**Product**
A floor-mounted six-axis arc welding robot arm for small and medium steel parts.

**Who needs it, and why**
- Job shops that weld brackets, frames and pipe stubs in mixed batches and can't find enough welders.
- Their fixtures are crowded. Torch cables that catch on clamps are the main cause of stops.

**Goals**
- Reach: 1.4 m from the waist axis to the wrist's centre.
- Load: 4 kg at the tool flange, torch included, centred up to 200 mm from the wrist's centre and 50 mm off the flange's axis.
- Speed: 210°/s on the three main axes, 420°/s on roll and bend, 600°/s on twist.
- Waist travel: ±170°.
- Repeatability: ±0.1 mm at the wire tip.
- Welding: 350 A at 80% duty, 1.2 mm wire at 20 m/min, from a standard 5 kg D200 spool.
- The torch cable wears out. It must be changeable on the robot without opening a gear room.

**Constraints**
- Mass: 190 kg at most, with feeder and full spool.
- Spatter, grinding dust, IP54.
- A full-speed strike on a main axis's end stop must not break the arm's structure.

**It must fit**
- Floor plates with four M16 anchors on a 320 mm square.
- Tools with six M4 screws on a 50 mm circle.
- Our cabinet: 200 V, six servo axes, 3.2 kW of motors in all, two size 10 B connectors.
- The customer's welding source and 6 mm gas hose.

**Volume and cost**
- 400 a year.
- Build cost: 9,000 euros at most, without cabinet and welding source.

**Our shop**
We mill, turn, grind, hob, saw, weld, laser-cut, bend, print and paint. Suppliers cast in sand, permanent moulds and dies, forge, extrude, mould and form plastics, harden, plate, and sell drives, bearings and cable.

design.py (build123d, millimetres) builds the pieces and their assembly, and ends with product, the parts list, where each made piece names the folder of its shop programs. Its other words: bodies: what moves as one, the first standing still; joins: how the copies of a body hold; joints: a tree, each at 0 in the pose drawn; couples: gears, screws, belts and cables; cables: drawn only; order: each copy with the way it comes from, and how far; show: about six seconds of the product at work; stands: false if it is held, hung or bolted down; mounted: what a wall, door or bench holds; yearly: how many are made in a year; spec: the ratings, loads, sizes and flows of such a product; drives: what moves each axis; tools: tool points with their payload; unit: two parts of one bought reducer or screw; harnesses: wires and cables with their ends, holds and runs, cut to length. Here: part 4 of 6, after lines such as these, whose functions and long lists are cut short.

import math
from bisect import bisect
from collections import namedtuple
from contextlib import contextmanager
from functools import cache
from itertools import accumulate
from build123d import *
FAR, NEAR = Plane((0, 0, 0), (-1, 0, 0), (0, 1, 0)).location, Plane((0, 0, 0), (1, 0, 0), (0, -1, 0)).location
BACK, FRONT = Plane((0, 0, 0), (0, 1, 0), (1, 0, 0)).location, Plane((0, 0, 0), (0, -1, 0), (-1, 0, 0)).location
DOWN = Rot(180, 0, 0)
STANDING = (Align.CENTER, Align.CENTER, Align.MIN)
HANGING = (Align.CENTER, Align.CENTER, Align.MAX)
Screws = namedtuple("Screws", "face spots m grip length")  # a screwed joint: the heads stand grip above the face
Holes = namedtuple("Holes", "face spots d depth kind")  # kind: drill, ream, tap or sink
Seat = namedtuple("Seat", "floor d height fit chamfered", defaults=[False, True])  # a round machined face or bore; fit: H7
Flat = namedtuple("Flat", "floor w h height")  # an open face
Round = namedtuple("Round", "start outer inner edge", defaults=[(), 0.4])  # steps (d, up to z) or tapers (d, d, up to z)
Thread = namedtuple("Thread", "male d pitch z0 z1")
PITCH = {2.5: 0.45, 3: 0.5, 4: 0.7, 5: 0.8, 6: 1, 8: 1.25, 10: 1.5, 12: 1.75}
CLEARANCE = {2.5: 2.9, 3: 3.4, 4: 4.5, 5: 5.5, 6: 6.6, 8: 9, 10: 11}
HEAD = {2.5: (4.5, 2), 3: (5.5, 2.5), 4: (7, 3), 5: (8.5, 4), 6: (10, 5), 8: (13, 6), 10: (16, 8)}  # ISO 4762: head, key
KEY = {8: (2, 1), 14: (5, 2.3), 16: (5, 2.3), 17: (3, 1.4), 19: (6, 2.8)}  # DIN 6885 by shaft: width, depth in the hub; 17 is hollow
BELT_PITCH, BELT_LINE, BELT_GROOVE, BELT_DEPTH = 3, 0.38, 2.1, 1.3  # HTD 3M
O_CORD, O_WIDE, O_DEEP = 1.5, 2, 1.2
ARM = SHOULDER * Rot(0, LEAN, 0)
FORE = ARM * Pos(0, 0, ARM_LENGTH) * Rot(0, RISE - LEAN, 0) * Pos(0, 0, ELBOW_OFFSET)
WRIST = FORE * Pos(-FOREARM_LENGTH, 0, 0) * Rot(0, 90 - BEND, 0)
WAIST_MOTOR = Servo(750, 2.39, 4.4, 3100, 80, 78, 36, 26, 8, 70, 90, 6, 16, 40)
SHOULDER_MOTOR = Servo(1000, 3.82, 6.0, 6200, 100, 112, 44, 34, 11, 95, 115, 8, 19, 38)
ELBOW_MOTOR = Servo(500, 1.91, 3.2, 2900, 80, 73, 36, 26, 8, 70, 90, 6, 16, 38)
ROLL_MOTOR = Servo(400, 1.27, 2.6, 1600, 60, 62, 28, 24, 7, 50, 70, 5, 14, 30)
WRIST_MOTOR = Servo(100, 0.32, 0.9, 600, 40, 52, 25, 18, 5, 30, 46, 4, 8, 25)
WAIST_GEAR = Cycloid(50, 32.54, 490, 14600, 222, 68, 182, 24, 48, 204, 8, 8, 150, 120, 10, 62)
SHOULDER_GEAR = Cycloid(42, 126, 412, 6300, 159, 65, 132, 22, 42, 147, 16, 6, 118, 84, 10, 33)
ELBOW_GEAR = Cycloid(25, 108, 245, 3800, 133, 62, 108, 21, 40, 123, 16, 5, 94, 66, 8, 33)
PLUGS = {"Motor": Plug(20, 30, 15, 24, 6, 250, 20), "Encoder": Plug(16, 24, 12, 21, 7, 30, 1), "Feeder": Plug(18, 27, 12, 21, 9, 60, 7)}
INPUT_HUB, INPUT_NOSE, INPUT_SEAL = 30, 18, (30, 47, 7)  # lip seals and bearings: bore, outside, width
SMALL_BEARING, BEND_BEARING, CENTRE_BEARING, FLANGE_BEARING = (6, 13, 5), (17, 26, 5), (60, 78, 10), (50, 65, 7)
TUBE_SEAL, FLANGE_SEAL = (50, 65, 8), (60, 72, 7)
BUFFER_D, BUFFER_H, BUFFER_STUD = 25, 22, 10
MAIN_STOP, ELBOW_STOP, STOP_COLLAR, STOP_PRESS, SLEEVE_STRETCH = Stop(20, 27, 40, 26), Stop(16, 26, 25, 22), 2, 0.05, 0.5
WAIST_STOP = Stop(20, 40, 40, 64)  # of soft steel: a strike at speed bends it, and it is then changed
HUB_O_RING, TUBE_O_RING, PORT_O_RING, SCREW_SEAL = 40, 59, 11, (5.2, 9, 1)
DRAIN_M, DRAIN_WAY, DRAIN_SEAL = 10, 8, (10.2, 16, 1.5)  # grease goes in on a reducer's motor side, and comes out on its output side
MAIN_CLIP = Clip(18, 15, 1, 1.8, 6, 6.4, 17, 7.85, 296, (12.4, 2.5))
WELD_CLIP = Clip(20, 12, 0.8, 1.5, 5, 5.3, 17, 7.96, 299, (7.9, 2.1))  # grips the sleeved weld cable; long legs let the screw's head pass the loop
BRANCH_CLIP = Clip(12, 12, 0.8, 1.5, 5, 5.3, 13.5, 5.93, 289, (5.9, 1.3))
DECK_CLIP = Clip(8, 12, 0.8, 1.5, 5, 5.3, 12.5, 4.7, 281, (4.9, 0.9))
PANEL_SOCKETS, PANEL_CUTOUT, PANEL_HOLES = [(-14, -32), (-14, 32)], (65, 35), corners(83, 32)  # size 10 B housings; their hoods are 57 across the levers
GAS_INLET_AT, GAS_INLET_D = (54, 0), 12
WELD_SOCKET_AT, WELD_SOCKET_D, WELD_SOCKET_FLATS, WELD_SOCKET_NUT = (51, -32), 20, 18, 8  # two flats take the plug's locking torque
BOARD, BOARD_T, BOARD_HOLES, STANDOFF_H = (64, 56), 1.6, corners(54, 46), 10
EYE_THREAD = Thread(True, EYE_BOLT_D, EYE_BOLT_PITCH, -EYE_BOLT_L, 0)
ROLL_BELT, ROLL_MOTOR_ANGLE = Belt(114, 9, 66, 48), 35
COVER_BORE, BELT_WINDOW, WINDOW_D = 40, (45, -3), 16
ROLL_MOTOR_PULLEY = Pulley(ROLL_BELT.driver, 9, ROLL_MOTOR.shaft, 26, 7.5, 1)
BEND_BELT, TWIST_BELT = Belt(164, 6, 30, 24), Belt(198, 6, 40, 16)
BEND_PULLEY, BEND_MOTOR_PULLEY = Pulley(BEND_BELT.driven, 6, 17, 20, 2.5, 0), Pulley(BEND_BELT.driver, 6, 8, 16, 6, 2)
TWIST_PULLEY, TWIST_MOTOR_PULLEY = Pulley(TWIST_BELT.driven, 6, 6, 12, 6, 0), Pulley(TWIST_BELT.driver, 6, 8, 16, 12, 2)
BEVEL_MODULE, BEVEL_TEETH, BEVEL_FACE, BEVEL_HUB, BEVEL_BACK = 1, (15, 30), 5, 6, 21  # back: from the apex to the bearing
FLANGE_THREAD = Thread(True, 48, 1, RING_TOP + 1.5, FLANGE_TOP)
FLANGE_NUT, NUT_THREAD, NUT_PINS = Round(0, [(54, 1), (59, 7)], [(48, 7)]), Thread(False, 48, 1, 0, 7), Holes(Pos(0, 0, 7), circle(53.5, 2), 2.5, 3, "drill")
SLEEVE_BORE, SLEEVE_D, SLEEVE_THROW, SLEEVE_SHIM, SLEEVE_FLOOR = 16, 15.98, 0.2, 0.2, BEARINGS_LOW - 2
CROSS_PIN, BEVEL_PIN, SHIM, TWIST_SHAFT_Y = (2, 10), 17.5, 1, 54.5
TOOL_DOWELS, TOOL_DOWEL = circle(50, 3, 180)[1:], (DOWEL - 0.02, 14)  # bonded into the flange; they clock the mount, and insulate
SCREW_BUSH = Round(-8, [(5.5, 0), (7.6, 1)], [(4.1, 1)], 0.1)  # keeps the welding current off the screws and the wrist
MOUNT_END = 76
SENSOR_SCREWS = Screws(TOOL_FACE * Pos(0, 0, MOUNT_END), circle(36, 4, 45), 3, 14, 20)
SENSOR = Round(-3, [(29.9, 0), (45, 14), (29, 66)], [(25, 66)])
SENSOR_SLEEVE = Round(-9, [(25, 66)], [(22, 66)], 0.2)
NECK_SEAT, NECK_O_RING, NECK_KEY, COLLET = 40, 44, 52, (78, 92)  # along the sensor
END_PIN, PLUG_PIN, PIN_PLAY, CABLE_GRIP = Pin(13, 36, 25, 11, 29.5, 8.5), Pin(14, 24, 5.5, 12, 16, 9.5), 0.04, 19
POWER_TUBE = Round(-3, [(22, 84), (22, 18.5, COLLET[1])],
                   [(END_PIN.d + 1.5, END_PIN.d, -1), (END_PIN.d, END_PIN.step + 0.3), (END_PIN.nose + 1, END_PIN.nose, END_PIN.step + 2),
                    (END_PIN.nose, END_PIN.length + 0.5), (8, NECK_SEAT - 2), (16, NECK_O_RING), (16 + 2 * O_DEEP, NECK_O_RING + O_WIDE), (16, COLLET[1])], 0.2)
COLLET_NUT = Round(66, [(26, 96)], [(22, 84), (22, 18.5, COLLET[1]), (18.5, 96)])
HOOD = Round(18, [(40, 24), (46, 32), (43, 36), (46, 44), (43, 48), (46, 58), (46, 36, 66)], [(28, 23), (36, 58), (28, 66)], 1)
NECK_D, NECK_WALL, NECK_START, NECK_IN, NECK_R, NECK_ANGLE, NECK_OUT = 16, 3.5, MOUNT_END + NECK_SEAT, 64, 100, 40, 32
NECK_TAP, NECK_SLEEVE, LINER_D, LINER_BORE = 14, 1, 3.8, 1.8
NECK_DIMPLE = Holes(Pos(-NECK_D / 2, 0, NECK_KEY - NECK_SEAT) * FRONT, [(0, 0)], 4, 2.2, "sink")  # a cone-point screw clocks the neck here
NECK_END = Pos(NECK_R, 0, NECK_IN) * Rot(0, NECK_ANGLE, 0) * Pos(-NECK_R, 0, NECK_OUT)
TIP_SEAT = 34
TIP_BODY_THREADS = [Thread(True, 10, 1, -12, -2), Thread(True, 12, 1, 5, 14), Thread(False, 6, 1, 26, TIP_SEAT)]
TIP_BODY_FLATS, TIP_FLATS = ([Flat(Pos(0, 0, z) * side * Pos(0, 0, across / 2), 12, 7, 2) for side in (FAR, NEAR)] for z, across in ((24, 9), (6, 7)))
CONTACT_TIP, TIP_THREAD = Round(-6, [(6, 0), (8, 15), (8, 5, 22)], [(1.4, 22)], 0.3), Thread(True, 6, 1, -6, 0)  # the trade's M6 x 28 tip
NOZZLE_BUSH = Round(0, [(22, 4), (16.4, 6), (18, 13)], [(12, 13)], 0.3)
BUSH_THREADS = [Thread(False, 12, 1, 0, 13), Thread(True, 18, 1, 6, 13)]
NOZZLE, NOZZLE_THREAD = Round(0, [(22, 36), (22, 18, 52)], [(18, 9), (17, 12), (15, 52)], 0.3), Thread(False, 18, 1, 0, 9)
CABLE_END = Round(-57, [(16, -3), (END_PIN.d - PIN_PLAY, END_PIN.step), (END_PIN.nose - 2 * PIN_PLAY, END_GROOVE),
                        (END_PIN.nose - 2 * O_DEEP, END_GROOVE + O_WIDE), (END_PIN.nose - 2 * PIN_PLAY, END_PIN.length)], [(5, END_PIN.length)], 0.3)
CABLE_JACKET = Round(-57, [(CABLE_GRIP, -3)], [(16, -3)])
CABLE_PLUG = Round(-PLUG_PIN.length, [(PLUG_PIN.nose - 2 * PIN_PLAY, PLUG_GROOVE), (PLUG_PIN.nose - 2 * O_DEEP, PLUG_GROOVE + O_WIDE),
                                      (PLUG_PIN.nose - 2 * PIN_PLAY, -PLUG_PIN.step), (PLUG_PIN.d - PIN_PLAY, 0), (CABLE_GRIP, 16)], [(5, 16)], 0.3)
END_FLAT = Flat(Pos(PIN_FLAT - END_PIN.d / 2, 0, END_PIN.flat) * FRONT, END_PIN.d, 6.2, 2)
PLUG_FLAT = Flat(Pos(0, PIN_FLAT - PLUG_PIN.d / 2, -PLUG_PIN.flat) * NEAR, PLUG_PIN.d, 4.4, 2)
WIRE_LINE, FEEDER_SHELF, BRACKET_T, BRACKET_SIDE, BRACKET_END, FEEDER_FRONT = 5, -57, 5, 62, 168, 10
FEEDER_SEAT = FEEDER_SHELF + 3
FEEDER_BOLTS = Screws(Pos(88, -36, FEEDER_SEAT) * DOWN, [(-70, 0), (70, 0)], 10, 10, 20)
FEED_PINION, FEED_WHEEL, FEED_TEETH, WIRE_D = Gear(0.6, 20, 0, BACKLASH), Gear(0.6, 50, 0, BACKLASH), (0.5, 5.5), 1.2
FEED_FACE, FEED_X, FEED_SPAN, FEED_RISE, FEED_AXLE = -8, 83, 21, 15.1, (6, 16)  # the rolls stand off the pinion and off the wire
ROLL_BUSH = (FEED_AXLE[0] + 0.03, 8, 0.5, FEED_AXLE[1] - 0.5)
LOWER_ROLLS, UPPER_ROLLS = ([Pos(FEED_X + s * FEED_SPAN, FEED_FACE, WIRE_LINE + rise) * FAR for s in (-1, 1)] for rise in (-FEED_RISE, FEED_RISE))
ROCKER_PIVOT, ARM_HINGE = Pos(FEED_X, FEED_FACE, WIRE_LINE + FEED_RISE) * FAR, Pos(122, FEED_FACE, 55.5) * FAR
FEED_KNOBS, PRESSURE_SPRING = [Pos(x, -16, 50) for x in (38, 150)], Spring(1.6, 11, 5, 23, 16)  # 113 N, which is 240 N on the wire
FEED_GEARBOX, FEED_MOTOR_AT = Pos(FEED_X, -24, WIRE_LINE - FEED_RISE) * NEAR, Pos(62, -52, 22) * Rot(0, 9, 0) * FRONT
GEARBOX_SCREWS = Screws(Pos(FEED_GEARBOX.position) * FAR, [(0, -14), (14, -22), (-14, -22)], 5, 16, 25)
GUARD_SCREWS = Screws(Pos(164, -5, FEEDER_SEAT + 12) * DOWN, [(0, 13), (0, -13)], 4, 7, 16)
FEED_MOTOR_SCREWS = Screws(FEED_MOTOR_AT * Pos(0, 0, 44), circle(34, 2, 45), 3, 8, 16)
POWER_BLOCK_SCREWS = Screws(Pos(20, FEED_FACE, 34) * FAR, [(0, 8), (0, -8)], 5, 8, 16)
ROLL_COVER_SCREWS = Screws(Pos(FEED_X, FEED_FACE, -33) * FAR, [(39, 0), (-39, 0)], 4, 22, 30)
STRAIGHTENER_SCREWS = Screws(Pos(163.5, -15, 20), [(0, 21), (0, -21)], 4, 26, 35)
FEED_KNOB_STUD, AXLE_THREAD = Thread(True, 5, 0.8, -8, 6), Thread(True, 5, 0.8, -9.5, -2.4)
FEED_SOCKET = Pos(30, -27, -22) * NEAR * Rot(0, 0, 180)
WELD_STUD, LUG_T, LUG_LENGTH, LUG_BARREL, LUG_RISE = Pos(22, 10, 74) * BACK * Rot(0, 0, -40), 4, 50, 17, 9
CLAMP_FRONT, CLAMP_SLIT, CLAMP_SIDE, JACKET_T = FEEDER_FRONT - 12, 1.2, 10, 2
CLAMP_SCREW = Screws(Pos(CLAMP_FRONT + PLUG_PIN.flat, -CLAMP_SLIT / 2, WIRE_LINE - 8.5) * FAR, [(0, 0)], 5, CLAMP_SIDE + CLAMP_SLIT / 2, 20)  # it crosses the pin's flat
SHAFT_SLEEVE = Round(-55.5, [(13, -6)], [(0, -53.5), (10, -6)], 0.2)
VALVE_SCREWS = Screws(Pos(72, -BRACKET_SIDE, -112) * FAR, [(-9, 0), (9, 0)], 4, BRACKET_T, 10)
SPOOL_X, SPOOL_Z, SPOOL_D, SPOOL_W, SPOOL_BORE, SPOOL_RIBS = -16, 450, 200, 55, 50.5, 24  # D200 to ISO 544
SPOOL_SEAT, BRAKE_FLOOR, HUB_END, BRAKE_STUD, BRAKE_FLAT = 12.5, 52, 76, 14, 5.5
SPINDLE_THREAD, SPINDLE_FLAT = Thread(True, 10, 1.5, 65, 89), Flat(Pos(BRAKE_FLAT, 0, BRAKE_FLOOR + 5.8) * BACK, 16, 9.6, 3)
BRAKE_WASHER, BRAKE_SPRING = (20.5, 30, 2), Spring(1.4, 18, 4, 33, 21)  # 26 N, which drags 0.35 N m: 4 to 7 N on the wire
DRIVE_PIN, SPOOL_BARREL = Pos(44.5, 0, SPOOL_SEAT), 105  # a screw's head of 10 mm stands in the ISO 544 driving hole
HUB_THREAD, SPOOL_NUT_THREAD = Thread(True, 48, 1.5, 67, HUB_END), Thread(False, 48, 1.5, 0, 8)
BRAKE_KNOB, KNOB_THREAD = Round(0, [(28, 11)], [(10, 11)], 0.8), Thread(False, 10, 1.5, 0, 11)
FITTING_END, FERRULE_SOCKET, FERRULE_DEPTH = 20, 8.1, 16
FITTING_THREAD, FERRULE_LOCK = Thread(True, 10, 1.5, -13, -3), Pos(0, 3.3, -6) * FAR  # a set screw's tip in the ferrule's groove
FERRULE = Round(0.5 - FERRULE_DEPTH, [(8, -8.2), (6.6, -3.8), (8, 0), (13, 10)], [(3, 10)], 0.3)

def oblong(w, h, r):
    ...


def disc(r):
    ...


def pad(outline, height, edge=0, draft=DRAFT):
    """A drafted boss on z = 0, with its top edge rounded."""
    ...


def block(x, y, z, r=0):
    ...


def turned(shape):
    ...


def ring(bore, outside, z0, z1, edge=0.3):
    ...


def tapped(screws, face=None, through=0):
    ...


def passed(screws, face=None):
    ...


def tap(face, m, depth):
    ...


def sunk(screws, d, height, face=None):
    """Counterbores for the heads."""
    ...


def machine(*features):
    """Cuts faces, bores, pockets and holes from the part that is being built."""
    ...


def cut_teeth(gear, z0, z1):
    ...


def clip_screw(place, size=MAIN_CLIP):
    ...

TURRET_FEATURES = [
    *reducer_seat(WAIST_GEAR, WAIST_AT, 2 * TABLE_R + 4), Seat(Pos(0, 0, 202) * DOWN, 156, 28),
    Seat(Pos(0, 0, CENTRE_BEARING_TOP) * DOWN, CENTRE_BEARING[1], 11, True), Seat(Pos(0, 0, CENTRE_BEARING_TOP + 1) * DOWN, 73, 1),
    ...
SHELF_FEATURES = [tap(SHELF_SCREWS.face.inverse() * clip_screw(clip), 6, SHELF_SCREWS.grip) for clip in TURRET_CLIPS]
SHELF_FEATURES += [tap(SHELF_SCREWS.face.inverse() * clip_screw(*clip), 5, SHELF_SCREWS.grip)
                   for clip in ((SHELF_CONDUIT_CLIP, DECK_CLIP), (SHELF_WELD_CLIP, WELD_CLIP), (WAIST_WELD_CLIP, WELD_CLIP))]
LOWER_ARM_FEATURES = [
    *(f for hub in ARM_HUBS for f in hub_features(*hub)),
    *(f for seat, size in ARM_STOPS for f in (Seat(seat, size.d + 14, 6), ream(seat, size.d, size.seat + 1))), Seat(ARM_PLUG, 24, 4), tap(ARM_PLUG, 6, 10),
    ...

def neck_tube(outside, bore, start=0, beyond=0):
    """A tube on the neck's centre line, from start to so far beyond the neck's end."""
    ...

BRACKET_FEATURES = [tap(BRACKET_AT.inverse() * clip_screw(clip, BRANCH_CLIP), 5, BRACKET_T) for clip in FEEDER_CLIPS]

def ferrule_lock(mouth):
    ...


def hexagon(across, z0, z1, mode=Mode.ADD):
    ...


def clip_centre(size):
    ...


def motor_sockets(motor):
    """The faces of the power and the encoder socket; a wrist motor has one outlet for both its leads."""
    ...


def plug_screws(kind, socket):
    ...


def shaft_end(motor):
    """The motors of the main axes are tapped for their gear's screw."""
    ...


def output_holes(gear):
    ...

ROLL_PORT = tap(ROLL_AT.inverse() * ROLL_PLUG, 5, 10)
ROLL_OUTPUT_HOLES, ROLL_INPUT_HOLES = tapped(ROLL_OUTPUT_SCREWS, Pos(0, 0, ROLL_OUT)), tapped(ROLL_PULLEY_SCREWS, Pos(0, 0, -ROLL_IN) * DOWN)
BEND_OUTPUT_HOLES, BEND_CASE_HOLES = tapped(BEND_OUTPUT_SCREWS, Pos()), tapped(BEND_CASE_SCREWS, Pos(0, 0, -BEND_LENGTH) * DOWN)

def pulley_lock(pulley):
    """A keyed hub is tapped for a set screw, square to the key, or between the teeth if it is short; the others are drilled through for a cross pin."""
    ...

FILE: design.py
@cache
def make_socket_insert():
    with BuildPart() as insert:
        extrude(oblong(*PANEL_CUTOUT, 3), 20)
        extrude(oblong(54, 30, 3), -14)
        with Locations((0, 0, 20)), GridLocations(7, 4.5, 7, 6):
            Cylinder(0.8, 6, align=STANDING)
    return insert.part


@cache
def make_weld_socket():
    with BuildPart() as socket:
        add(turned(Round(-30, [(16, -14), (WELD_SOCKET_D, 0), (34, 5), (30, 22)], [(0, 2), (13, 22)])))
        machine(*(Flat(Pos(0, 0, -7) * side * Pos(0, 0, WELD_SOCKET_FLATS / 2), WELD_SOCKET_D, 14, 2) for side in (BACK, FRONT)))
    return socket.part


@cache
def make_gas_inlet():
    with BuildPart() as inlet:
        add(turned(Round(-18, [(GAS_INLET_D, 16)], [(4, 16)])))
        hexagon(17, 0, 5)
        Hole(2)
    return inlet.part


FEEDER_FRAME_HOLES = [tapped(POWER_BLOCK_SCREWS), tapped(ROLL_COVER_SCREWS), *(tap(roll, 5, 12) for roll in LOWER_ROLLS), tap(FEED_KNOBS[0], 5, 14),
                      tapped(FEEDER_BOLTS, through=10), tapped(plug_screws("Feeder", FEED_SOCKET))]
ROCKER_HOLES = [tap(roll, 5, 8) for roll in UPPER_ROLLS]
FEEDER_BACK = 168
FEEDER_OUTLET, FEEDER_INLET = Pos(CLAMP_FRONT, 0, WIRE_LINE) * FRONT, Pos(FEEDER_BACK + 11, 0, WIRE_LINE) * BACK
FEEDER_POWER_HOLES = [tap(WELD_STUD, 10, 12), tapped(CLAMP_SCREW, through=CLAMP_SCREW.length - CLAMP_SCREW.grip)]
GAS_ELBOW, GAS_NIPPLE = Pos(26, 28, WIRE_LINE), 11
FEEDER_GAS = GAS_ELBOW * Pos(GAS_NIPPLE, 0, 0) * BACK


@cache
def make_feeder_frame():
    with BuildPart() as frame:
        add(block((6, 170), (-48, 22), (FEEDER_SEAT, FEEDER_SEAT + 12), 2))
        add(block((FEEDER_FRONT, 130), (-24, FEED_FACE), (FEEDER_SEAT + 6, 50), 2))
        add(block((52, 114), (-22, 0), (10, 50)), mode=Mode.SUBTRACT)  # room for the rocker
        add(block((118, 126), (-20, -12), (49, 59), 1))
        add(ARM_HINGE * ring(0, 4, -16, 0))
        add(block((FEED_X - 8, FEED_X + 8), (-9, 3), (WIRE_LINE - 4, WIRE_LINE + 4)))  # the guide between the pairs of rolls
        extrude(FEED_SOCKET * oblong(*PLUGS["Feeder"][:2], 3), -6)
        machine(Seat(Pos(FEED_X - 8, 0, WIRE_LINE) * BACK, 2, 16), Seat(GEARBOX_SCREWS.face, 14, GEARBOX_SCREWS.grip))
        machine(*FEEDER_FRAME_HOLES, passed(GEARBOX_SCREWS), passed(GUARD_SCREWS), *sunk(GUARD_SCREWS, 8, 6))
    return frame.part


RISER = ((FEEDER_FRONT, WELD_STUD.position.X), (FEED_FACE, 13), (50, 57))
STUD_POST = WELD_STUD.position.X - FEEDER_FRONT


def power_block_blank():
    with BuildPart() as blank:
        add(block((FEEDER_FRONT, 34), (FEED_FACE, 13), (-8, 18)))
        add(block((CLAMP_FRONT, FEEDER_FRONT), (-CLAMP_SIDE, CLAMP_SIDE), (-8, 18)))
        add(FEEDER_OUTLET * turned(Round(-54, [(4, -44), (16, -32)])))
        add([block((FEEDER_FRONT, 30), (FEED_FACE, 0), (18, 48)), block(RISER[0], (FEED_FACE, 0), (48, 50)), block(*RISER)])
        add([block(RISER[0], (2, 13), (57, 70)), WELD_STUD * ring(0, 24, -STUD_POST, 0)])
        add([GAS_ELBOW * NEAR * ring(0, 12, -6, 16), FEEDER_GAS * ring(0, 10, -GAS_NIPPLE, 0)])
    return blank.part


@cache
def make_feeder_power_block():
    """Current, gas and wire meet here. A slit clamp grips the torch cable's pin, and the gas enters a chamber behind it; the wire all but fills its guide."""
    with BuildPart() as power:
        add(power_block_blank())
        machine(*(Holes(FEEDER_OUTLET, [(0, 0)], d, depth, "drill") for d, depth in ((8, 32), (1.5, 55))))
        machine(*(Seat(FEEDER_OUTLET * Pos(0, 0, -z - 1), d, z + 1 - above, True)
                  for d, z, above in ((PLUG_PIN.d, PLUG_PIN.step, 0), (PLUG_PIN.nose, PLUG_PIN.length, PLUG_PIN.step + 1))))
        add([block((CLAMP_FRONT, FEEDER_FRONT), (-CLAMP_SLIT / 2, CLAMP_SLIT / 2), (-8, WIRE_LINE)),
             block((FEEDER_FRONT - CLAMP_SLIT, FEEDER_FRONT), (0, CLAMP_SIDE), (-8, 18))], mode=Mode.SUBTRACT)
        machine(Seat(GAS_ELBOW * NEAR * Pos(0, 0, -3), 4.5, 31), Seat(GAS_ELBOW * BACK, 4, GAS_NIPPLE))
        machine(*FEEDER_POWER_HOLES, passed(POWER_BLOCK_SCREWS), passed(CLAMP_SCREW)._replace(depth=CLAMP_SIDE))
    return power.part


@cache
def make_power_block_jacket():
    """Moulded round the live block; the screws' heads lie deep in it"""
    t = JACKET_T
    with BuildPart() as jacket:
        add(block((CLAMP_FRONT - t, FEEDER_FRONT), (-CLAMP_SIDE - 2 * t, 18), (-8 - t, 18 + t)))
        add(block((FEEDER_FRONT, 37.5), (FEED_FACE, 18), (-8 - t, 18 + t)))
        add(block((FEEDER_FRONT - t, 30 + t), (FEED_FACE, 8), (18, 48 + t)))
        add(block((FEEDER_FRONT - t, RISER[0][1] + t), (FEED_FACE, RISER[1][1] + t), (48, 50)))
        add(block((FEEDER_FRONT - t, RISER[0][1] + t), (FEED_FACE - t, RISER[1][1] + t), (50, RISER[2][1] + t)))
        add([GAS_ELBOW * NEAR * ring(0, 12 + 2 * t, -6 - t, 16), FEEDER_GAS * ring(0, 10 + 2 * t, -GAS_NIPPLE, -0.5)])
        add(power_block_blank(), mode=Mode.SUBTRACT)
        machine(Seat(FEEDER_OUTLET, CABLE_GRIP + 0.5, t), *sunk(POWER_BLOCK_SCREWS, 9, 12), *sunk(CLAMP_SCREW, 9.5, 12),
                Seat(CLAMP_SCREW.face * DOWN, 6, CLAMP_SIDE + 1.5))
    return jacket.part


def lug_envelope(grow):
    """Post, lug and screw head, with this much round them."""
    with BuildPart() as envelope:
        extrude(Pos(0, 5, -STUD_POST - grow) * oblong(24 + 2 * grow, 34 + 2 * grow, 11.5 + grow), STUD_POST + LUG_T + 2 + 2 * grow, dir=(0, 0, 1))
        add(ring(0, HEAD[10][0] + 2 * grow, 0, LUG_T + 12 + grow, grow))
        add(Pos(0, 0, LUG_RISE) * FAR * ring(0, LUG_BARREL + 2 * grow - 0.6, 10 - grow, LUG_LENGTH - grow, grow / 2))
    return envelope.part


@cache
def make_terminal_boot():
    """It is slid down the welding cable, and pulled over the lug, its screw and the block's post"""
    with BuildPart() as boot:
        add(lug_envelope(JACKET_T + 0.2))
        add([lug_envelope(0.2), WELD_STUD.inverse() * block((FEEDER_FRONT - 0.2, RISER[0][1] + 0.2), (1.8, 13.2), (57, 70))], mode=Mode.SUBTRACT)
    return boot.part


@cache
def make_feeder_gearbox():
    with BuildPart() as gearbox:
        add(FEED_GEARBOX * pad(disc(32), 52, 6))
        add(FEED_GEARBOX * pad(disc(13), 56, 2))
        add(FEED_MOTOR_AT * turned(Round(-46, [(26, 0), (44, 12), (52, 18), (48, 38), (52, 44)], (), 1.5)))
        machine(Seat(GEARBOX_SCREWS.face * DOWN, SHAFT_SLEEVE.outer[0][0] + 0.06, 40), tapped(GEARBOX_SCREWS), tapped(FEED_MOTOR_SCREWS))
    return gearbox.part


@cache
def make_feeder_motor():
    flange = FEED_MOTOR_AT.inverse() * FEED_MOTOR_SCREWS.face
    with BuildPart() as can:
        add(turned(Round(flange.position.Z, [(50, 56), (55, 88), (55, 42, 98)], (), 1.5)))
        machine(passed(FEED_MOTOR_SCREWS, flange), *sunk(FEED_MOTOR_SCREWS, 6.5, 50, flange))
    return can.part


@cache
def make_feed_pinion():
    """On the worm gear's output shaft; it drives both lower rolls."""
    with BuildPart() as pinion:
        add(turned(Round(SHAFT_SLEEVE.inner[0][1], [(10, FEED_TEETH[0]), (FEED_PINION.module * (FEED_PINION.teeth + 2), FEED_TEETH[1])], (), 0.2)))
        cut_teeth(FEED_PINION, *FEED_TEETH)
    return pinion.part


@cache
def make_shaft_sleeve():
    """The plastic worm wheel's hub, moulded on the pinion's knurled shaft: it keeps the rolls' welding voltage off gearbox and motor."""
    return turned(SHAFT_SLEEVE)


@cache
def make_feed_roll():
    length, groove = FEED_AXLE[1], -FEED_FACE
    with BuildPart() as roll:
        add(turned(Round(0.1, [(12, FEED_TEETH[0]), (FEED_WHEEL.module * (FEED_WHEEL.teeth + 2), FEED_TEETH[1]), (28, FEED_TEETH[1] + 0.5), (30, groove - 0.75),
                               (30, 28.5, groove), (28.5, 30, groove + 0.75), (30, 14), (12, length - 0.1)], [(ROLL_BUSH[1], length - 0.1)], 0.2)))
        cut_teeth(FEED_WHEEL, *FEED_TEETH)
    return roll.part


@cache
def make_roll_bush():
    return ring(*ROLL_BUSH, 0.2)


@cache
def make_roll_rocker():
    """Carries the upper rolls, and shares the arm's force between them."""
    with BuildPart() as rocker:
        extrude(ROCKER_PIVOT * oblong(2 * FEED_SPAN + 16, 16, 7), -8)
        machine(Holes(ROCKER_PIVOT, [(0, 0)], 6.05, 9, "drill"), *ROCKER_HOLES)
    return rocker.part


@cache
def make_feed_roll_cover():
    with BuildPart() as cover:  # keeps fingers from the rolls
        add(block((38, 128), (-8, 18), (-40, 49), 1))
        add(block((40, 126), (-9, 16), (-38, 47)), mode=Mode.SUBTRACT)
        for x, r in ((39, 8.5), (127, 1.5)):  # notches for the outlet guide and the wire
            add(block((x - 2, x + 2), (-9, r), (WIRE_LINE - r, WIRE_LINE + r)), mode=Mode.SUBTRACT)
        for spot in ROLL_COVER_SCREWS.spots:
            add(ROLL_COVER_SCREWS.face * Pos(*spot) * ring(0, 11, 0, 25))
        machine(passed(ROLL_COVER_SCREWS), *sunk(ROLL_COVER_SCREWS, 7.6, 5))
    return cover.part


@cache
def make_pressure_arm():
    """Hinged at the back; the knob's spring bears on its nose, and its leg on the rocker. It swings up to thread the wire."""
    with BuildPart() as arm:
        add(block((31, 128), (-24, 8), (51, 60), 2))
        add(block((116, 129), (-20.2, -11.8), (50, 61)), mode=Mode.SUBTRACT)
        add(block((30, 46), (-8, 9), (50, 61)), mode=Mode.SUBTRACT)  # the nose passes the terminal's boot
        add(block((FEED_X - 7, FEED_X + 7), (-21.7, -16.2), (13, 53), 1))
        add(ROCKER_PIVOT * ring(0, 6, -9, 0))
        machine(Holes(ARM_HINGE, [(0, 0)], 4.05, 17, "drill"), Seat(FEED_KNOBS[0], 7.6, 11))
    return arm.part

@cache
def make_feeder_knob():
    with BuildPart() as knob:
        add(turned(Round(FEED_KNOB_STUD.z0, [(FEED_KNOB_STUD.d, FEED_KNOB_STUD.z1), (7, 14), (16, 34)], (), 0.8)))
        add(ring(7, PRESSURE_SPRING.outer + 1, 13, 10 + PRESSURE_SPRING.fitted, 0.1), mode=Mode.SUBTRACT)
    return knob.part


@cache
def make_feeder_guard():
    with BuildPart() as guard:
        add(block((130, FEEDER_BACK), (-52, 22), (FEEDER_SEAT + 12, 20), 3))
        add(block((133, FEEDER_BACK - 8), (-49, 19), (FEEDER_SEAT, 17)), mode=Mode.SUBTRACT)
        add(block((133, FEEDER_BACK - 8), (-13, 5), (16, 21)), mode=Mode.SUBTRACT)
        add(FEEDER_INLET * ring(0, 17, -12, 0))
        machine(*(Holes(FEEDER_INLET, [(0, 0)], d, depth, "drill") for d, depth in ((FERRULE_SOCKET, FERRULE_DEPTH), (3, 50))))
        machine(tapped(GUARD_SCREWS), tapped(STRAIGHTENER_SCREWS), ferrule_lock(FEEDER_INLET))
    return guard.part


@cache
def make_straightener():
    """Its leg hangs in the guard, with one roll over the wire, which the knob sets, and two under it."""
    with BuildPart() as straightener:
        add(block((130, FEEDER_BACK), (-46, 16), (20, 50), 3))
        add(block((112, 136), (-46, -24), (28, 50), 3))
        add(block((134, 159), (-12, -3), (-5, 21)))
        for x, side in ((138.5, -1), (146.5, 1), (154.5, -1)):
            add(Pos(x, 0, WIRE_LINE + side * (4 + WIRE_D / 2)) * FAR * ring(0, 8, -4, 3))
        machine(passed(STRAIGHTENER_SCREWS), *sunk(STRAIGHTENER_SCREWS, 7.6, 5), tap(FEED_KNOBS[1], 5, 14))
    return straightener.part


VALVE_PORTS = [Pos(0, -26, -11) * NEAR, Pos(-36, 0, -11) * FRONT]


@cache
def make_gas_valve():
    with BuildPart() as valve:
        add(block((-17, 17), (-15, 15), (-22, 0), 2))
        add(ring(0, 36, -50, -22, 2))
        add([port * turned(Round(-24, [(9, -10), (13, 0)])) for port in VALVE_PORTS])
        machine(tapped(VALVE_SCREWS, Pos()), *(Holes(port, [(0, 0)], 4, 14, "drill") for port in VALVE_PORTS))
    return valve.part


NECK_KEY_AT = Pos(0, 0, NECK_SEAT) * NECK_DIMPLE.face
NECK_KEY_HOLE = tap(NECK_KEY_AT * Pos(0, 0, 3), 4, 3.4)
END_LOCK_HOLE = tap(END_FLAT.floor * Pos(0, 0, 5.6), 6, 5.5)


@cache
def make_shock_sensor():
    with BuildPart() as sensor:
        add(turned(SENSOR))
        machine(passed(SENSOR_SCREWS, Pos()), Seat(NECK_KEY_AT, 10, 8), Seat(END_FLAT.floor, 10, 11))
    return sensor.part


@cache
def make_sensor_sleeve():
    """Keeps the welding current off the sensor's body."""
    with BuildPart() as sleeve:
        add(turned(SENSOR_SLEEVE))
        machine(Seat(NECK_KEY_AT, CLEARANCE[4], 6), Seat(END_FLAT.floor, CLEARANCE[6], 9))
    return sleeve.part


@cache
def make_power_tube():
    """Its slit end is a collet, which the nut's cone closes on the neck."""
    with BuildPart() as tube:
        add(turned(POWER_TUBE))
        with Locations((0, 0, COLLET[0])), PolarLocations(0, 2, 45, 180):
            Box(30, 1, COLLET[1] - COLLET[0], align=STANDING, mode=Mode.SUBTRACT)
        machine(NECK_KEY_HOLE, END_LOCK_HOLE)
    return tube.part


@cache
def make_collet_nut():
    with BuildPart() as nut:
        add(turned(COLLET_NUT))
        machine(*(Flat(Pos(0, 0, COLLET[1]) * side * Pos(0, 0, 12), 20, 10, 2) for side in (FAR, NEAR)))
    return nut.part


@cache
def make_cone_screw():
    with BuildPart() as screw:
        add(turned(Round(-1.5, [(1, 4, 0), (4, 3.5)])))
        hexagon(2, 2, 3.5, Mode.SUBTRACT)
    return screw.part


@cache
def make_contact_tip():
    with BuildPart() as tip:
        add(turned(CONTACT_TIP))
        machine(*TIP_FLATS)
    return tip.part


@cache
def make_nozzle_bush():
    return turned(NOZZLE_BUSH)


@cache
def make_sensor_hood():
    return turned(HOOD)


@cache
def make_neck_sleeve():
    return neck_tube(NECK_D + 2 * NECK_SLEEVE, NECK_D, COLLET[1] - NECK_SEAT, 3)


@cache
def make_neck_liner():
    """Guides the wire to the contact tip. Its nipple is shut in behind the neck, and the gas flows past the nipple's flats."""
    with BuildPart() as liner:
        extrude(oblong(14, 5, 2), -2)
        Cylinder(LINER_BORE / 2, 2, align=HANGING, mode=Mode.SUBTRACT)
        add(neck_tube(LINER_D, LINER_BORE, MOUNT_END - NECK_START, TIP_SEAT + CONTACT_TIP.start))
    return liner.part


@cache
def make_screw_bush():
    return turned(SCREW_BUSH)


@cache
def make_cable_end():
    with BuildPart() as pin:
        add(turned(CABLE_END))
        machine(END_FLAT)
    return pin.part


@cache
def make_cable_jacket():
    return turned(CABLE_JACKET)


@cache
def make_weld_lug():
    with BuildPart() as lug:
        extrude(Pos(0, 5) * oblong(22, 34, 10), LUG_T)
        add(Pos(0, 0, 9) * FAR * turned(Round(15, [(11, 17, 22), (17, LUG_LENGTH)])))
        Hole(5.25)
    return lug.part


@cache
def make_ferrule():
    return turned(FERRULE)


@cache
def make_cable_plug():
    with BuildPart() as pin:
        add(turned(CABLE_PLUG))
        machine(PLUG_FLAT)
    return pin.part


@cache
def make_spool():
    with BuildPart() as spool:
        add(turned(Round(0, [(SPOOL_D, 5), (SPOOL_BARREL, SPOOL_W - 5), (SPOOL_D, SPOOL_W)], [(SPOOL_BORE, SPOOL_W)], 1)))
        add([ring(56, 100, 4, SPOOL_W - 4), ring(76, 93, 5, SPOOL_W + 1)], mode=Mode.SUBTRACT)
        machine(Seat(Pos(0, 0, -SPOOL_SEAT) * DRIVE_PIN, 10.5, 5))
        with BuildSketch(Plane.XY.offset(SPOOL_W)):  # the fields between the flange's ribs
            Circle(SPOOL_D / 2 - 4)
            Circle(52, mode=Mode.SUBTRACT)
            with PolarLocations(SPOOL_D / 3, SPOOL_RIBS):
                Rectangle(SPOOL_D / 3, 2, mode=Mode.SUBTRACT)
        extrude(amount=-2.5, mode=Mode.SUBTRACT)
    return spool.part


WIRE_PACK = 172


@cache
def make_wire_pack():
    return ring(SPOOL_BARREL, WIRE_PACK, 5, SPOOL_W - 5)


@cache
def make_thumb_screw():
    return turned(Round(0, [(6, 10), (12, 14), (24, 21)], (), 0.8))


# ================================================================ pieces
CREAM, BLACK = "#efebd6 paint", "black paint"
A356, ALU, STEEL, GEAR_STEEL = "aluminium A356", "aluminium 6061-T6", "mild steel S235", "alloy steel 42CrMo4"
pieces, places, bodies, joins, benches = {}, {}, {"base": []}, [], [[]]


def point(place, *offset):
    return [round(v, 3) for v in (place * Pos(*offset)).position]


def way(place, *direction):
    return [round(v, 6) for v in (place * Pos(*(direction or (0, 0, 1)))).position - place.position]


def threads(*features):
    out = []
    for f in features:
        if isinstance(f, Thread):
            out.append({"male": f.male, "d": f.d, "pitch": f.pitch, "from": [0, 0, f.z0], "to": [0, 0, f.z1]})
        elif isinstance(f, Holes) and f.kind == "tap":
            out += [{"male": False, "d": f.d, "pitch": PITCH.get(f.d, 1), "from": point(f.face, *s), "to": point(f.face, *s, -f.depth)} for s in f.spots]
    return {"threads": out} if out else {}


def made(name, material, finish, *features):
    pieces[name] = {"folder": name.lower().replace(" ", "_"), "material": material, "finish": finish, **threads(*features)}


def bought(name, unit, material, finish, grams, *features, **words):
    pieces[name] = {"bought": unit, "material": material, "finish": finish, "grams": round(grams, 1), **threads(*features), **words}


made("Base", "cast iron", CREAM)
made("Turret", "ductile iron", CREAM)
for casting in ("Lower arm", "Elbow housing", "Forearm tube", "Forearm", "Side cover", "Wrist housing"):
    made(casting, A356, CREAM)
for sheet in ("Socket plate", "Battery hatch", "Harness shelf", "Conduit holder", "Bearing retainer"):
    made(sheet, STEEL, CREAM)
for sheet in ("Feeder bracket", "Spool stand"):
    made(sheet, "structural steel S355", CREAM)
for plate in ("Elbow cover", "Seal cover", "Zero block", "Gear cap", "Stop dog"):
    made(plate, ALU, CREAM)
for plated in ("Roll motor plate", "Wrist motor plate", "Plug plate", "Base floor", "Keyed washer"):
    made(plated, STEEL, "zinc steel")
made("Stop ring", "structural steel S355", CREAM)
made("Spool guard", "PC", "#e4e2d8 plastic")
made("Battery board", "FR4", "green plastic")
made("Guide tube", "steel C45", "blackened steel")
made("Guide pipe", "phenolic laminate", "brown plastic")
STOPS = {WAIST_STOP: "Waist stop", MAIN_STOP: "Stop", ELBOW_STOP: "Elbow stop"}
for size, name in STOPS.items():
    made(f"{name} pin", "structural steel S355" if size is WAIST_STOP else GEAR_STEEL, "blackened steel")
    bought(f"{name} sleeve", f"polyurethane tube {size.d - SLEEVE_STRETCH} x {size.sleeve}, 90 Shore A, cut {size.length} long", "TPU", "#d9cf86 plastic",
           (size.sleeve**2 - size.d**2) * size.length / 1060)
made("Waist pinion", GEAR_STEEL, "blackened steel")
made("Roll pulley", ALU, "aluminium")
made("Hollow flange", GEAR_STEEL, "blackened steel", FLANGE_THREAD)
made("Flange nut", "steel C45", "blackened steel", NUT_THREAD)
for bush in ("Cable bush", "Tube bush", "Cover bush", "Pipe bush"):
    made(bush, "acetal (POM)", "white plastic")
made("Exit bush", "PA6", "black plastic")
made("Pinion sleeve", "steel C45", "blackened steel")
made("Pinion shaft", GEAR_STEEL, "blackened steel")
made("Twist shaft", "hardened shaft steel", "ground steel")
made("Torch insulator", "phenolic laminate", "black plastic")
made("Torch mount", ALU, "aluminium")
made("Torch neck", "copper", "nickel", tap(NECK_END, 10, NECK_TAP))
pieces["Torch neck"]["threads"][0]["pitch"] = TIP_BODY_THREADS[0].pitch
made("Tip body", "brass C360", "brass", *TIP_BODY_THREADS)
made("Nozzle", "copper", "nickel", NOZZLE_THREAD)
made("Feeder insulator", "phenolic laminate", "brown plastic")
made("Spool spindle", ALU, "aluminium", SPINDLE_THREAD)
made("Spool hub", "acetal (POM)", "black plastic", HUB_THREAD)
made("Spool nut", "acetal (POM)", "black plastic", SPOOL_NUT_THREAD)
made("Brake knob", ALU, "aluminium", KNOB_THREAD)
made("Conduit fitting", "acetal (POM)", "black plastic", FITTING_THREAD)

MOTORS = {"Waist": WAIST_MOTOR, "Shoulder": SHOULDER_MOTOR, "Elbow": ELBOW_MOTOR, "Roll": ROLL_MOTOR, "Wrist": WRIST_MOTOR}
for axis, servo in MOTORS.items():
    unit = f"AC servo motor {servo.frame} mm, 200 V {servo.watts} W, {servo.torque} N m, 5000 rpm at most, 24 V brake, 17-bit absolute encoder"
    unit += ", with shaft seal" if servo is WAIST_MOTOR else ""
    sockets = [tapped(plug_screws(*pair)) for pair in zip(PLUGS, motor_sockets(servo))] if servo is not WRIST_MOTOR else []
    bought(f"{axis} motor stator", unit, "aluminium", BLACK, 0.56 * servo.grams, *sockets[:1])
    bought(f"{axis} motor rotor", unit, "steel", "steel", 0.2 * servo.grams, *shaft_end(servo))
    bought(f"{axis} motor brake", unit, "steel", BLACK, 0.19 * servo.grams)
    bought(f"{axis} motor encoder", unit, "PBT-GF30", "black plastic", 0.05 * servo.grams, *sockets[1:])
for axis, cycloid in (("Waist", WAIST_GEAR), ("Shoulder", SHOULDER_GEAR), ("Elbow", ELBOW_GEAR)):
    unit = f"cycloidal reducer size {cycloid.size} with main bearings and seal, {cycloid.ratio} to 1, {cycloid.torque} N m"
    bought(f"{axis} reducer case", unit, "alloy steel", CREAM, 0.36 * cycloid.grams)
    bought(f"{axis} reducer carrier", unit, "alloy steel", "steel", 0.64 * cycloid.grams, *output_holes(cycloid))
    bought(f"{axis} input gear", unit, "alloy steel", "steel", 1400 if cycloid is WAIST_GEAR else 150)
    pieces[f"{axis} O-ring"] = {"bought": f"ORING {cycloid.body}x{O_CORD}", "material": "rubber NBR"}
unit = "strain wave reducer, hollow unit size 32 with output pilot, 50 to 1, 76 N m, bore 36"
bought("Roll reducer housing", unit, "alloy steel", CREAM, 2100, ROLL_PORT)
bought("Roll reducer output", unit, "bearing steel", "steel", 700, ROLL_OUTPUT_HOLES)
bought("Roll wave generator", unit, "alloy steel", "steel", 300, ROLL_INPUT_HOLES)
unit = "strain wave reducer, flat hollow unit size 17 with crossed roller bearing and two input bearings, 50 to 1, 11 N m"  # ordered with two bearing seats in its bore
bought("Bend reducer housing", unit, "alloy steel", "grey steel", 275, BEND_CASE_HOLES)
bought("Bend reducer output", unit, "bearing steel", "steel", 135, BEND_OUTPUT_HOLES)
bought("Bend wave generator", unit, "alloy steel", "steel", 40)
for part in ("outer ring", "inner ring"):
    bought(f"Bend bearing {part}", unit, "bearing steel", "ground steel", 4)
paired = "sealed angular contact ball bearing 71810, {} x {} x {}, of a matched pair with 150 N preload".format(*FLANGE_BEARING)
for name, unit, grams in (("Centre bearing", "thin section bearing {} x {} x {}, radial, 11.4 kN".format(*CENTRE_BEARING), 105), ("Flange bearing", paired, 51)):
    for part, share in (("outer ring", 0.46), ("inner ring", 0.4), ("balls", 0.14)):
        bought(f"{name} {part}", unit, "bearing steel", "ground steel", share * grams)
for part in ("outer ring", "inner ring"):
    bought(f"Shaft bearing {part}", "sealed deep groove ball bearing {} x {} x {}".format(*SMALL_BEARING), "bearing steel", "ground steel", 1.4)
for name, size in (("Input seal", INPUT_SEAL), ("Tube seal", TUBE_SEAL), ("Flange seal", FLANGE_SEAL)):
    bought(name, "rotary shaft seal {} x {} x {}, type A, nbr".format(*size), "rubber NBR", "black rubber", 16)
PULLEYS = {"Roll motor pulley": ROLL_MOTOR_PULLEY, "Bend pulley": BEND_PULLEY, "Bend motor pulley": BEND_MOTOR_PULLEY, "Twist pulley": TWIST_PULLEY,
           "Twist motor pulley": TWIST_MOTOR_PULLEY}
for name, wheel in PULLEYS.items():
    unit = f"timing pulley HTD 3M, {wheel.teeth} teeth, {wheel.belt} mm belt, {('no flanges', 'one flange', 'two flanges')[wheel.flanges]}, bore {wheel.bore}"
    bought(name, unit + (" with keyway" if wheel.bore in KEY else " with pin hole"), "aluminium 6061", "aluminium", wheel.teeth**2 / 45, pulley_lock(wheel))
for name, loop in (("Roll belt", ROLL_BELT), ("Bend belt", BEND_BELT), ("Twist belt", TWIST_BELT)):
    bought(name, f"timing belt round-tooth 3 mm, {loop.width} wide, endless, {loop.teeth * BELT_PITCH} long, {loop.teeth} teeth", "rubber", "black rubber",
           loop.teeth * loop.width / 150, flexible=True)
for name, teeth in zip(("Bevel pinion", "Bevel wheel"), BEVEL_TEETH):
    bought(name, f"straight bevel gear, module {BEVEL_MODULE}, {teeth} teeth, hardened and lapped as a pair, bore 6 with pin hole", "steel", "blackened steel",
           teeth**2 / 36)
CLIPS = {"Main": MAIN_CLIP, "Weld": WELD_CLIP, "Branch": BRANCH_CLIP, "Deck": DECK_CLIP}
for name, size in CLIPS.items():
    unit = f"P-clip {size.d} mm{' with long legs' * (size is WELD_CLIP)}, band {size.width} wide, rubber-lined steel, M{size.m}"
    bought(f"{name} clip band", unit, "zinc steel", "zinc steel", size.grams[0])
    bought(f"{name} clip liner", unit, "rubber", "black rubber", size.grams[1], flexible=True)
for name, size in PLUGS.items():
    bought(f"{name} plug", f"angled {name.lower()} plug, {size.contacts} contacts, {size.volts} V {size.amps} A", "PA6-GF30", "black plastic",
           size.width * size.length * size.height / 380)
bought("Stop buffer", "polyurethane stop buffer 25 x 22 with M8 stud", "TPU", "#d9cf86 plastic", 22, Thread(True, 8, 1.25, -BUFFER_STUD, 0))
bought("Grease nipple", "grease nipple M6, DIN 71412 A, straight", "zinc steel", "zinc steel", 3.1, Thread(True, 6, 1, -5.5, 0))
bought("Grommet", "push-in sleeve grommet for an 8 mm hole", "rubber", "black rubber", 0.3)
bought("Window plug", f"push-in plug for a {WINDOW_D} mm hole", "rubber", "black rubber", 1.8)
bought("Eye bolt", "eye bolt DIN580 M12, 340 kg, steel C15E, zinc-plated", "forged steel C15E", "zinc steel", 163, EYE_THREAD)
bought("Spring pin", "slotted spring pin ISO 8752 {} x {}, heavy duty, 2.82 kN".format(*CROSS_PIN), "spring steel", "oiled spring steel", 0.15, flexible=True)
bought("Earth washer", "toothed contact washer 6.4 x 14 x 1.5", "zinc steel", "zinc steel", 1.4)
bought("Drain seal", "sealing ring DIN 7603 A 10 x 16 x 1.5, copper", "copper", "copper", 1.6)
bought("Screw seal", "sealing ring DIN 7603 A 5 x 9 x 1, copper", "copper", "copper", 0.4)
bought("Guard washer", "large or penny washer ISO7093 M4, 12 x 1, zinc steel", "zinc steel", "zinc steel", 0.8)
bought("Board standoff", "hexagon standoff M3 x 10, 5.5 across flats, brass", "brass", "brass", 1.7, Thread(False, 3, 0.5, 0, STANDOFF_H))
unit = "modular heavy-duty bulkhead connector size 10 B, 250 V, 8 crimp contacts of 20 A and 34 of 10 A"
bought("Socket housing", unit, "aluminium", "grey paint", 95)
bought("Socket insert", unit, "PC", "light grey plastic", 70)
bought("Weld socket", "insulated welding cable panel socket 70-95, 400 A, with two flats and a terminal sleeve", "brass", "black plastic", 120,
       Thread(True, WELD_SOCKET_D, 1.5, -14, 0))
bought("Weld socket nut", f"panel nut M20x1.5, hexagon 24, {WELD_SOCKET_NUT} thick, brass", "brass", "nickel", 14, Thread(False, WELD_SOCKET_D, 1.5, 0, WELD_SOCKET_NUT))
bought("Gas inlet", "bulkhead push-in fitting for 6 mm hose", "brass", "nickel", 25, Thread(True, GAS_INLET_D, 1, -18, 0))
bought("Gas inlet nut", "thin panel nut M12x1, hexagon 17, 4 thick, brass", "brass", "nickel", 5, Thread(False, GAS_INLET_D, 1, 0, 4))
unit = "insulating four-roll feed plate for geared 30 mm rolls, with pressure arm and brass inserts"
bought("Feeder frame", unit, "PA6-GF30", "#dedcd2 plastic", 440, *FEEDER_FRAME_HOLES)
bought("Feeder power block", unit, "brass", "brass", 250, *FEEDER_POWER_HOLES)
bought("Power block jacket", unit, "PA6-GF30 V0", "black plastic", 30)
bought("Roll rocker", unit, "steel", "steel", 50, *ROCKER_HOLES)
bought("Feed roll cover", unit, "PC", "#c8443a plastic", 42)
bought("Pressure arm", unit, "aluminium", "#b8382e paint", 80)
bought("Feeder knob", unit, "PA6", "black plastic", 6, FEED_KNOB_STUD)
bought("Feeder guard", unit, "PC", "#c8443a plastic", 80, tapped(GUARD_SCREWS), tapped(STRAIGHTENER_SCREWS), ferrule_lock(FEEDER_INLET))
unit = "geared feed roll 30 mm with a self-lubricating bush, V groove for 1.2 mm welding wire"
bought("Feed roll", unit, "hardened steel", "steel", 69)
bought("Roll bush", unit, "sintered bronze", "bronze", 2.2)
bought("Roll axle", "shoulder screw {} x {}, M5, ISO 7379, 12.9".format(*FEED_AXLE), "alloy steel", "blackened steel", 7.3, AXLE_THREAD)
unit = "wire feed motor with worm gear, insulated pinion shaft and speed pulses, 24 V 80 W, 550 rpm, 0.83 N m"
bought("Feeder gearbox", unit, "aluminium", "aluminium", 710, tapped(GEARBOX_SCREWS), tapped(FEED_MOTOR_SCREWS))
bought("Feeder motor", unit, "steel", BLACK, 700)
bought("Feed pinion", unit, "hardened steel", "steel", 39)
bought("Feed shaft sleeve", unit, "PA6-GF30", "black plastic", 4)
bought("Straightener", "three-roll wire straightener for 0.8 to 1.6 mm wire", "aluminium", "#eeeae0 paint", 225, tap(FEED_KNOBS[1], 5, 14))
for name, size in (("Pressure spring", PRESSURE_SPRING), ("Brake spring", BRAKE_SPRING)):
    bought(name, f"compression spring {size.wire} x {size.outer} x {size.free}, {size.coils} active coils, free length {size.free}", "spring steel", "zinc steel", 3.5)
bought("Conduit ferrule", "end ferrule 8 x 16 with locking groove, crimped on 8 mm wire conduit with a low-friction PTFE liner", "PA6-GF30", "black plastic", 2.5)
bought("Weld lug", "narrow-palm tubular copper lug, 95 mm2, for an M10 screw, crimped on the welding cable", "copper", "tin", 50)
bought("Terminal boot", "insulating terminal boot for a 95 mm2 lug on an M10 stud", "silicone", "black rubber", 14, flexible=True)
bought("Gas valve", "solenoid gas valve 2/2, 24 V 6 W, push-in ports for 6 mm hose", "aluminium", "aluminium", 220, tapped(VALVE_SCREWS, Pos()))
unit = "torch shock sensor with hood, insulated power tube and collet, trips at 30 N, 24 V contact"
bought("Shock sensor", unit, "aluminium", "grey steel", 230)
bought("Sensor sleeve", unit, "PPS-GF40", "black plastic", 13)
bought("Power tube", unit, "brass", "brass", 170, Thread(True, 22, 1, 67, 77), NECK_KEY_HOLE, END_LOCK_HOLE)
bought("Collet nut", unit, "PPS-GF40", "grey plastic", 18, Thread(False, 22, 1, 67, 77))  # moulded over a brass core
bought("Sensor hood", unit, "rubber", "black rubber", 35)
bought("Screw bush", "insulating shoulder bush for M4, 5.5 x 8", "PPS-GF40", "black plastic", 0.2)
bought("Tool dowel", "zirconia dowel pin {} x {}, ground".format(*TOOL_DOWEL), "ceramic", "white plastic", 1)
bought("Cone screw", "set screw with cone point, ISO 4027, M4 x 5", "steel", "blackened steel", 0.3, Thread(True, 4, 0.7, 0, 3.5))
bought("Contact tip", "MIG contact tip M6 x 28 with spanner flats, CuCrZr, for 1.2 mm wire", "copper", "copper", 9, TIP_THREAD)
bought("Nozzle bush", "nozzle insulator for a 350 A torch, alumina with brass threads M12x1 and M18x1", "ceramic", "white plastic", 11, *BUSH_THREADS)
bought("Neck sleeve", f"glass-braided silicone sleeving {NECK_D} x {NECK_SLEEVE}", "silicone", "#c6c6c0 plastic", 8)
bought("Neck liner", "steel spiral liner 1.8 x 3.8 with nipple, for 1.2 mm wire", "steel", "steel", 14)
unit = "torch-end power pin of a coaxial welding cable, 350 A, with flat and insulating jacket"
bought("Torch cable end", unit, "brass", "brass", 110)
bought("Torch cable jacket", unit, "PA6-GF30", "black plastic", 7)
bought("Torch cable plug", "feeder-end power pin of a coaxial welding cable, 350 A, with flat and insulated grip", "brass", "black plastic", 55)
unit = "5 kg spool D200 of 1.2 mm welding wire"
bought("Spool", unit, "PS", "#2c2c2c plastic", 250)
bought("Wire pack", unit, "steel", "copper", 4500)
bought("Thumb screw", "knurled thumb screw M6 x 10", "zinc steel", "white plastic", 13, Thread(True, 6, 1, 0, 10))
bought("Brake washer", "cork friction washer {} x {} x {}".format(*BRAKE_WASHER), "cork", "cork", 0.5)
bought("Pinion washer", "large washer 5.3 x 20 x 1.5", "zinc steel", "zinc steel", 3.4)
bought("Shim ring", "shim ring 6 x 8 x 1", "steel", "steel", 0.2)
bought("Sleeve shim", f"shim ring {SLEEVE_BORE} x 22 x {SLEEVE_SHIM}, steel, DIN 988", "steel", "steel", 0.3)
bought("Clamp washer", "large or penny washer ISO7093 M3, 9 x 0.8, zinc steel", "zinc steel", "zinc steel", 0.3)
pieces.update({"Washer M10": {"bought": "ISO7089 M10"}, "Nut M10": {"bought": "ISO4032 M10"}, "Nut M5": {"bought": "ISO4032 M5"},
               "Thin nut M6": {"bought": "ISO4035 M6"}, "Dowel": {"bought": "ISO2338 4x8"}})
for name, bore in (("Hub", HUB_O_RING), ("Tube", TUBE_O_RING), ("Motor", WAIST_MOTOR.pilot), ("Neck", NECK_D), ("Port", PORT_O_RING),
                   ("Cable end", END_PIN.o_ring), ("Cable plug", PLUG_PIN.o_ring)):
    pieces[f"{name} O-ring"] = {"bought": f"ORING {bore}x{O_CORD}", "material": "rubber NBR"}

# ================================================================ assembly, step by step
# Screws, set screws and the flange nut go in with threadlocker, gear cap and seal cover on liquid gasket; neither is drawn
FEED_ROLLS = dict(zip(("front lower roll", "rear lower roll", "front upper roll", "rear upper roll"), LOWER_ROLLS + UPPER_ROLLS))
FRAMES = {"base": Pos(), "turret": Pos(), "waist gear": Pos(), "waist rotor": Pos(), "shoulder rotor": Pos(), "spool": Pos(), "lower arm": ARM,
          **dict.fromkeys(("elbow", "elbow rotor", "roll input", "roll rotor", "forearm", "bend input", "bend rotor", "twist rotor"), FORE),
          **dict.fromkeys(("feed pinion", *FEED_ROLLS), FORE),
          **dict.fromkeys(("wrist", "twist shaft", "twist pinion", "flange"), WRIST)}


def copy(name, on, place):
    places.setdefault(name, []).append(FRAMES[on] * place)
    bodies.setdefault(on, []).append(f"{name}-{len(places[name])}")
    return bodies[on][-1]


def step(copies, on, side, travel):
    """The copies come in along the z axis of side."""
    benches[-1].append({"put": copies, "from": way(FRAMES[on] * side), "travel": travel} if benches[-1] else {"put": copies})


def lead(copies, frame, *moves):
    """The copies come in by several moves, given from their place outward."""
    benches[-1].append({"put": copies, "path": [way(frame, *move) for move in moves]})

def fit(name, on, place=Pos(), side=Pos(), travel=60, join=None):
    """One copy, which comes from its own +z or from side; join: to what, and how."""
    new = copy(name, on, place)
    step([new], on, place * side, travel)
    joins.extend([[new, *join]] if join else [])
    return new


@contextmanager
def bench(name, on, side, travel, *moves):
    benches.append([])
    yield
    steps = benches.pop()
    benches[-1].append({"group": name, "steps": steps})
    if moves:
        lead([f"@{name}"], FRAMES[on] * side, (0, 0, travel), *moves)
    else:
        step([f"@{name}"], on, side, travel)


def screw(joint, on):
    name = f"Cap screw M{joint.m}x{joint.length}"
    pieces[name] = {"bought": f"ISO4762 M{joint.m}x{joint.length}", "finish": "blackened steel"}
    step([copy(name, on, joint.face * Pos(x, y, joint.grip)) for x, y in joint.spots], on, joint.face, joint.length + 10)


def one_screw(face, m, grip, length, on):
    screw(Screws(face, [(0, 0)], m, grip, length), on)


def drain_plug(face, on):
    fit("Drain seal", on, face, travel=20)
    one_screw(face, DRAIN_M, DRAIN_SEAL[2], 12, on)


def set_screw(tip, m, length, on):
    pieces[f"Set screw M{m}x{length}"] = {"bought": f"ISO4026 M{m}x{length}", "finish": "blackened steel"}
    fit(f"Set screw M{m}x{length}", on, tip * Pos(0, 0, length), travel=length + 6)


def hub(name, hole, on, place, side, travel=30):
    """A pulley or bevel gear, with its set screw or its cross pin."""
    new = fit(name, on, place, side, travel)
    if hole.kind == "tap":
        set_screw(place * hole.face * Pos(0, 0, 0.5 - hole.depth), 3, 4, on)
    else:
        cross_pin(new, hole, on, place)


def cross_pin(through, hole, on, place):
    fit("Spring pin", on, place * hole.face * Pos(0, 0, (CROSS_PIN[1] - hole.depth) / 2), travel=12, join=(through, "press"))


def clip(kind, on, place, length=10):
    size = CLIPS[kind]
    band, liner = (copy(f"{kind} clip {part}", on, place) for part in ("band", "liner"))
    step([band, liner], on, place, 50)
    one_screw(clip_screw(place, size), size.m, 2 * size.band + 0.2, length, on)
    return {"by": liner, "at": point(FRAMES[on] * place, 0, 0, clip_centre(size)), "along": way(FRAMES[on] * place, 0, 1, 0)}


def ferrule(on, mouth):
    """An end of the wire conduit, locked in its socket."""
    fit("Conduit ferrule", on, mouth, travel=25)
    set_screw(mouth * FERRULE_LOCK, 4, 5, on)


def bearing(name, outer, inner, place, side=Pos(), seat=None):
    """place is in the frame of the body that holds the outer ring."""
    rings = [copy(f"{name} outer ring", outer, place), copy(f"{name} inner ring", inner, FRAMES[inner].inverse() * FRAMES[outer] * place)]
    step(rings + ([copy(f"{name} balls", outer, place)] if f"{name} balls" in pieces else []), outer, place * side, 40)
    joins.extend([[rings[0], seat, "glue" if name == "Shaft bearing" else "press"]] if seat else [])


def stop(on, seat, size):
    pin = fit(f"{STOPS[size]} pin", on, seat, join=(f"{on.capitalize()}-1", "press"))
    fit(f"{STOPS[size]} sleeve", on, seat, join=(pin, "press"))


def motor(kind, on, rotor, place):
    step([copy(f"{kind} motor {part}", rotor if part == "rotor" else on, place) for part in ("stator", "rotor", "brake", "encoder")], on, place * DOWN, 60)


def plug(kind, socket, on, place):
    """An angled plug on its socket; gives the harness's end at the plug's nose."""
    size, new = PLUGS[kind], fit(f"{kind} plug", on, place, travel=15)
    screw(plug_screws(kind, place), on)
    return {"on": socket, "drawn": new, "by": f"heavy-duty {size.contacts}", "amps": size.amps, "keyed": "by size, lead length and label",
            "at": point(FRAMES[on] * place, size.nose, 0, size.height / 2), "out": way(FRAMES[on] * place, 1, 0, 0)}


def motor_plugs(axis, on, place, turn=0):
    return [plug(kind, f"{axis} motor {part}-1", on, place * socket * Rot(0, 0, turn))
            for kind, part, socket in zip(PLUGS, ("stator", "encoder"), motor_sockets(MOTORS[axis]))]
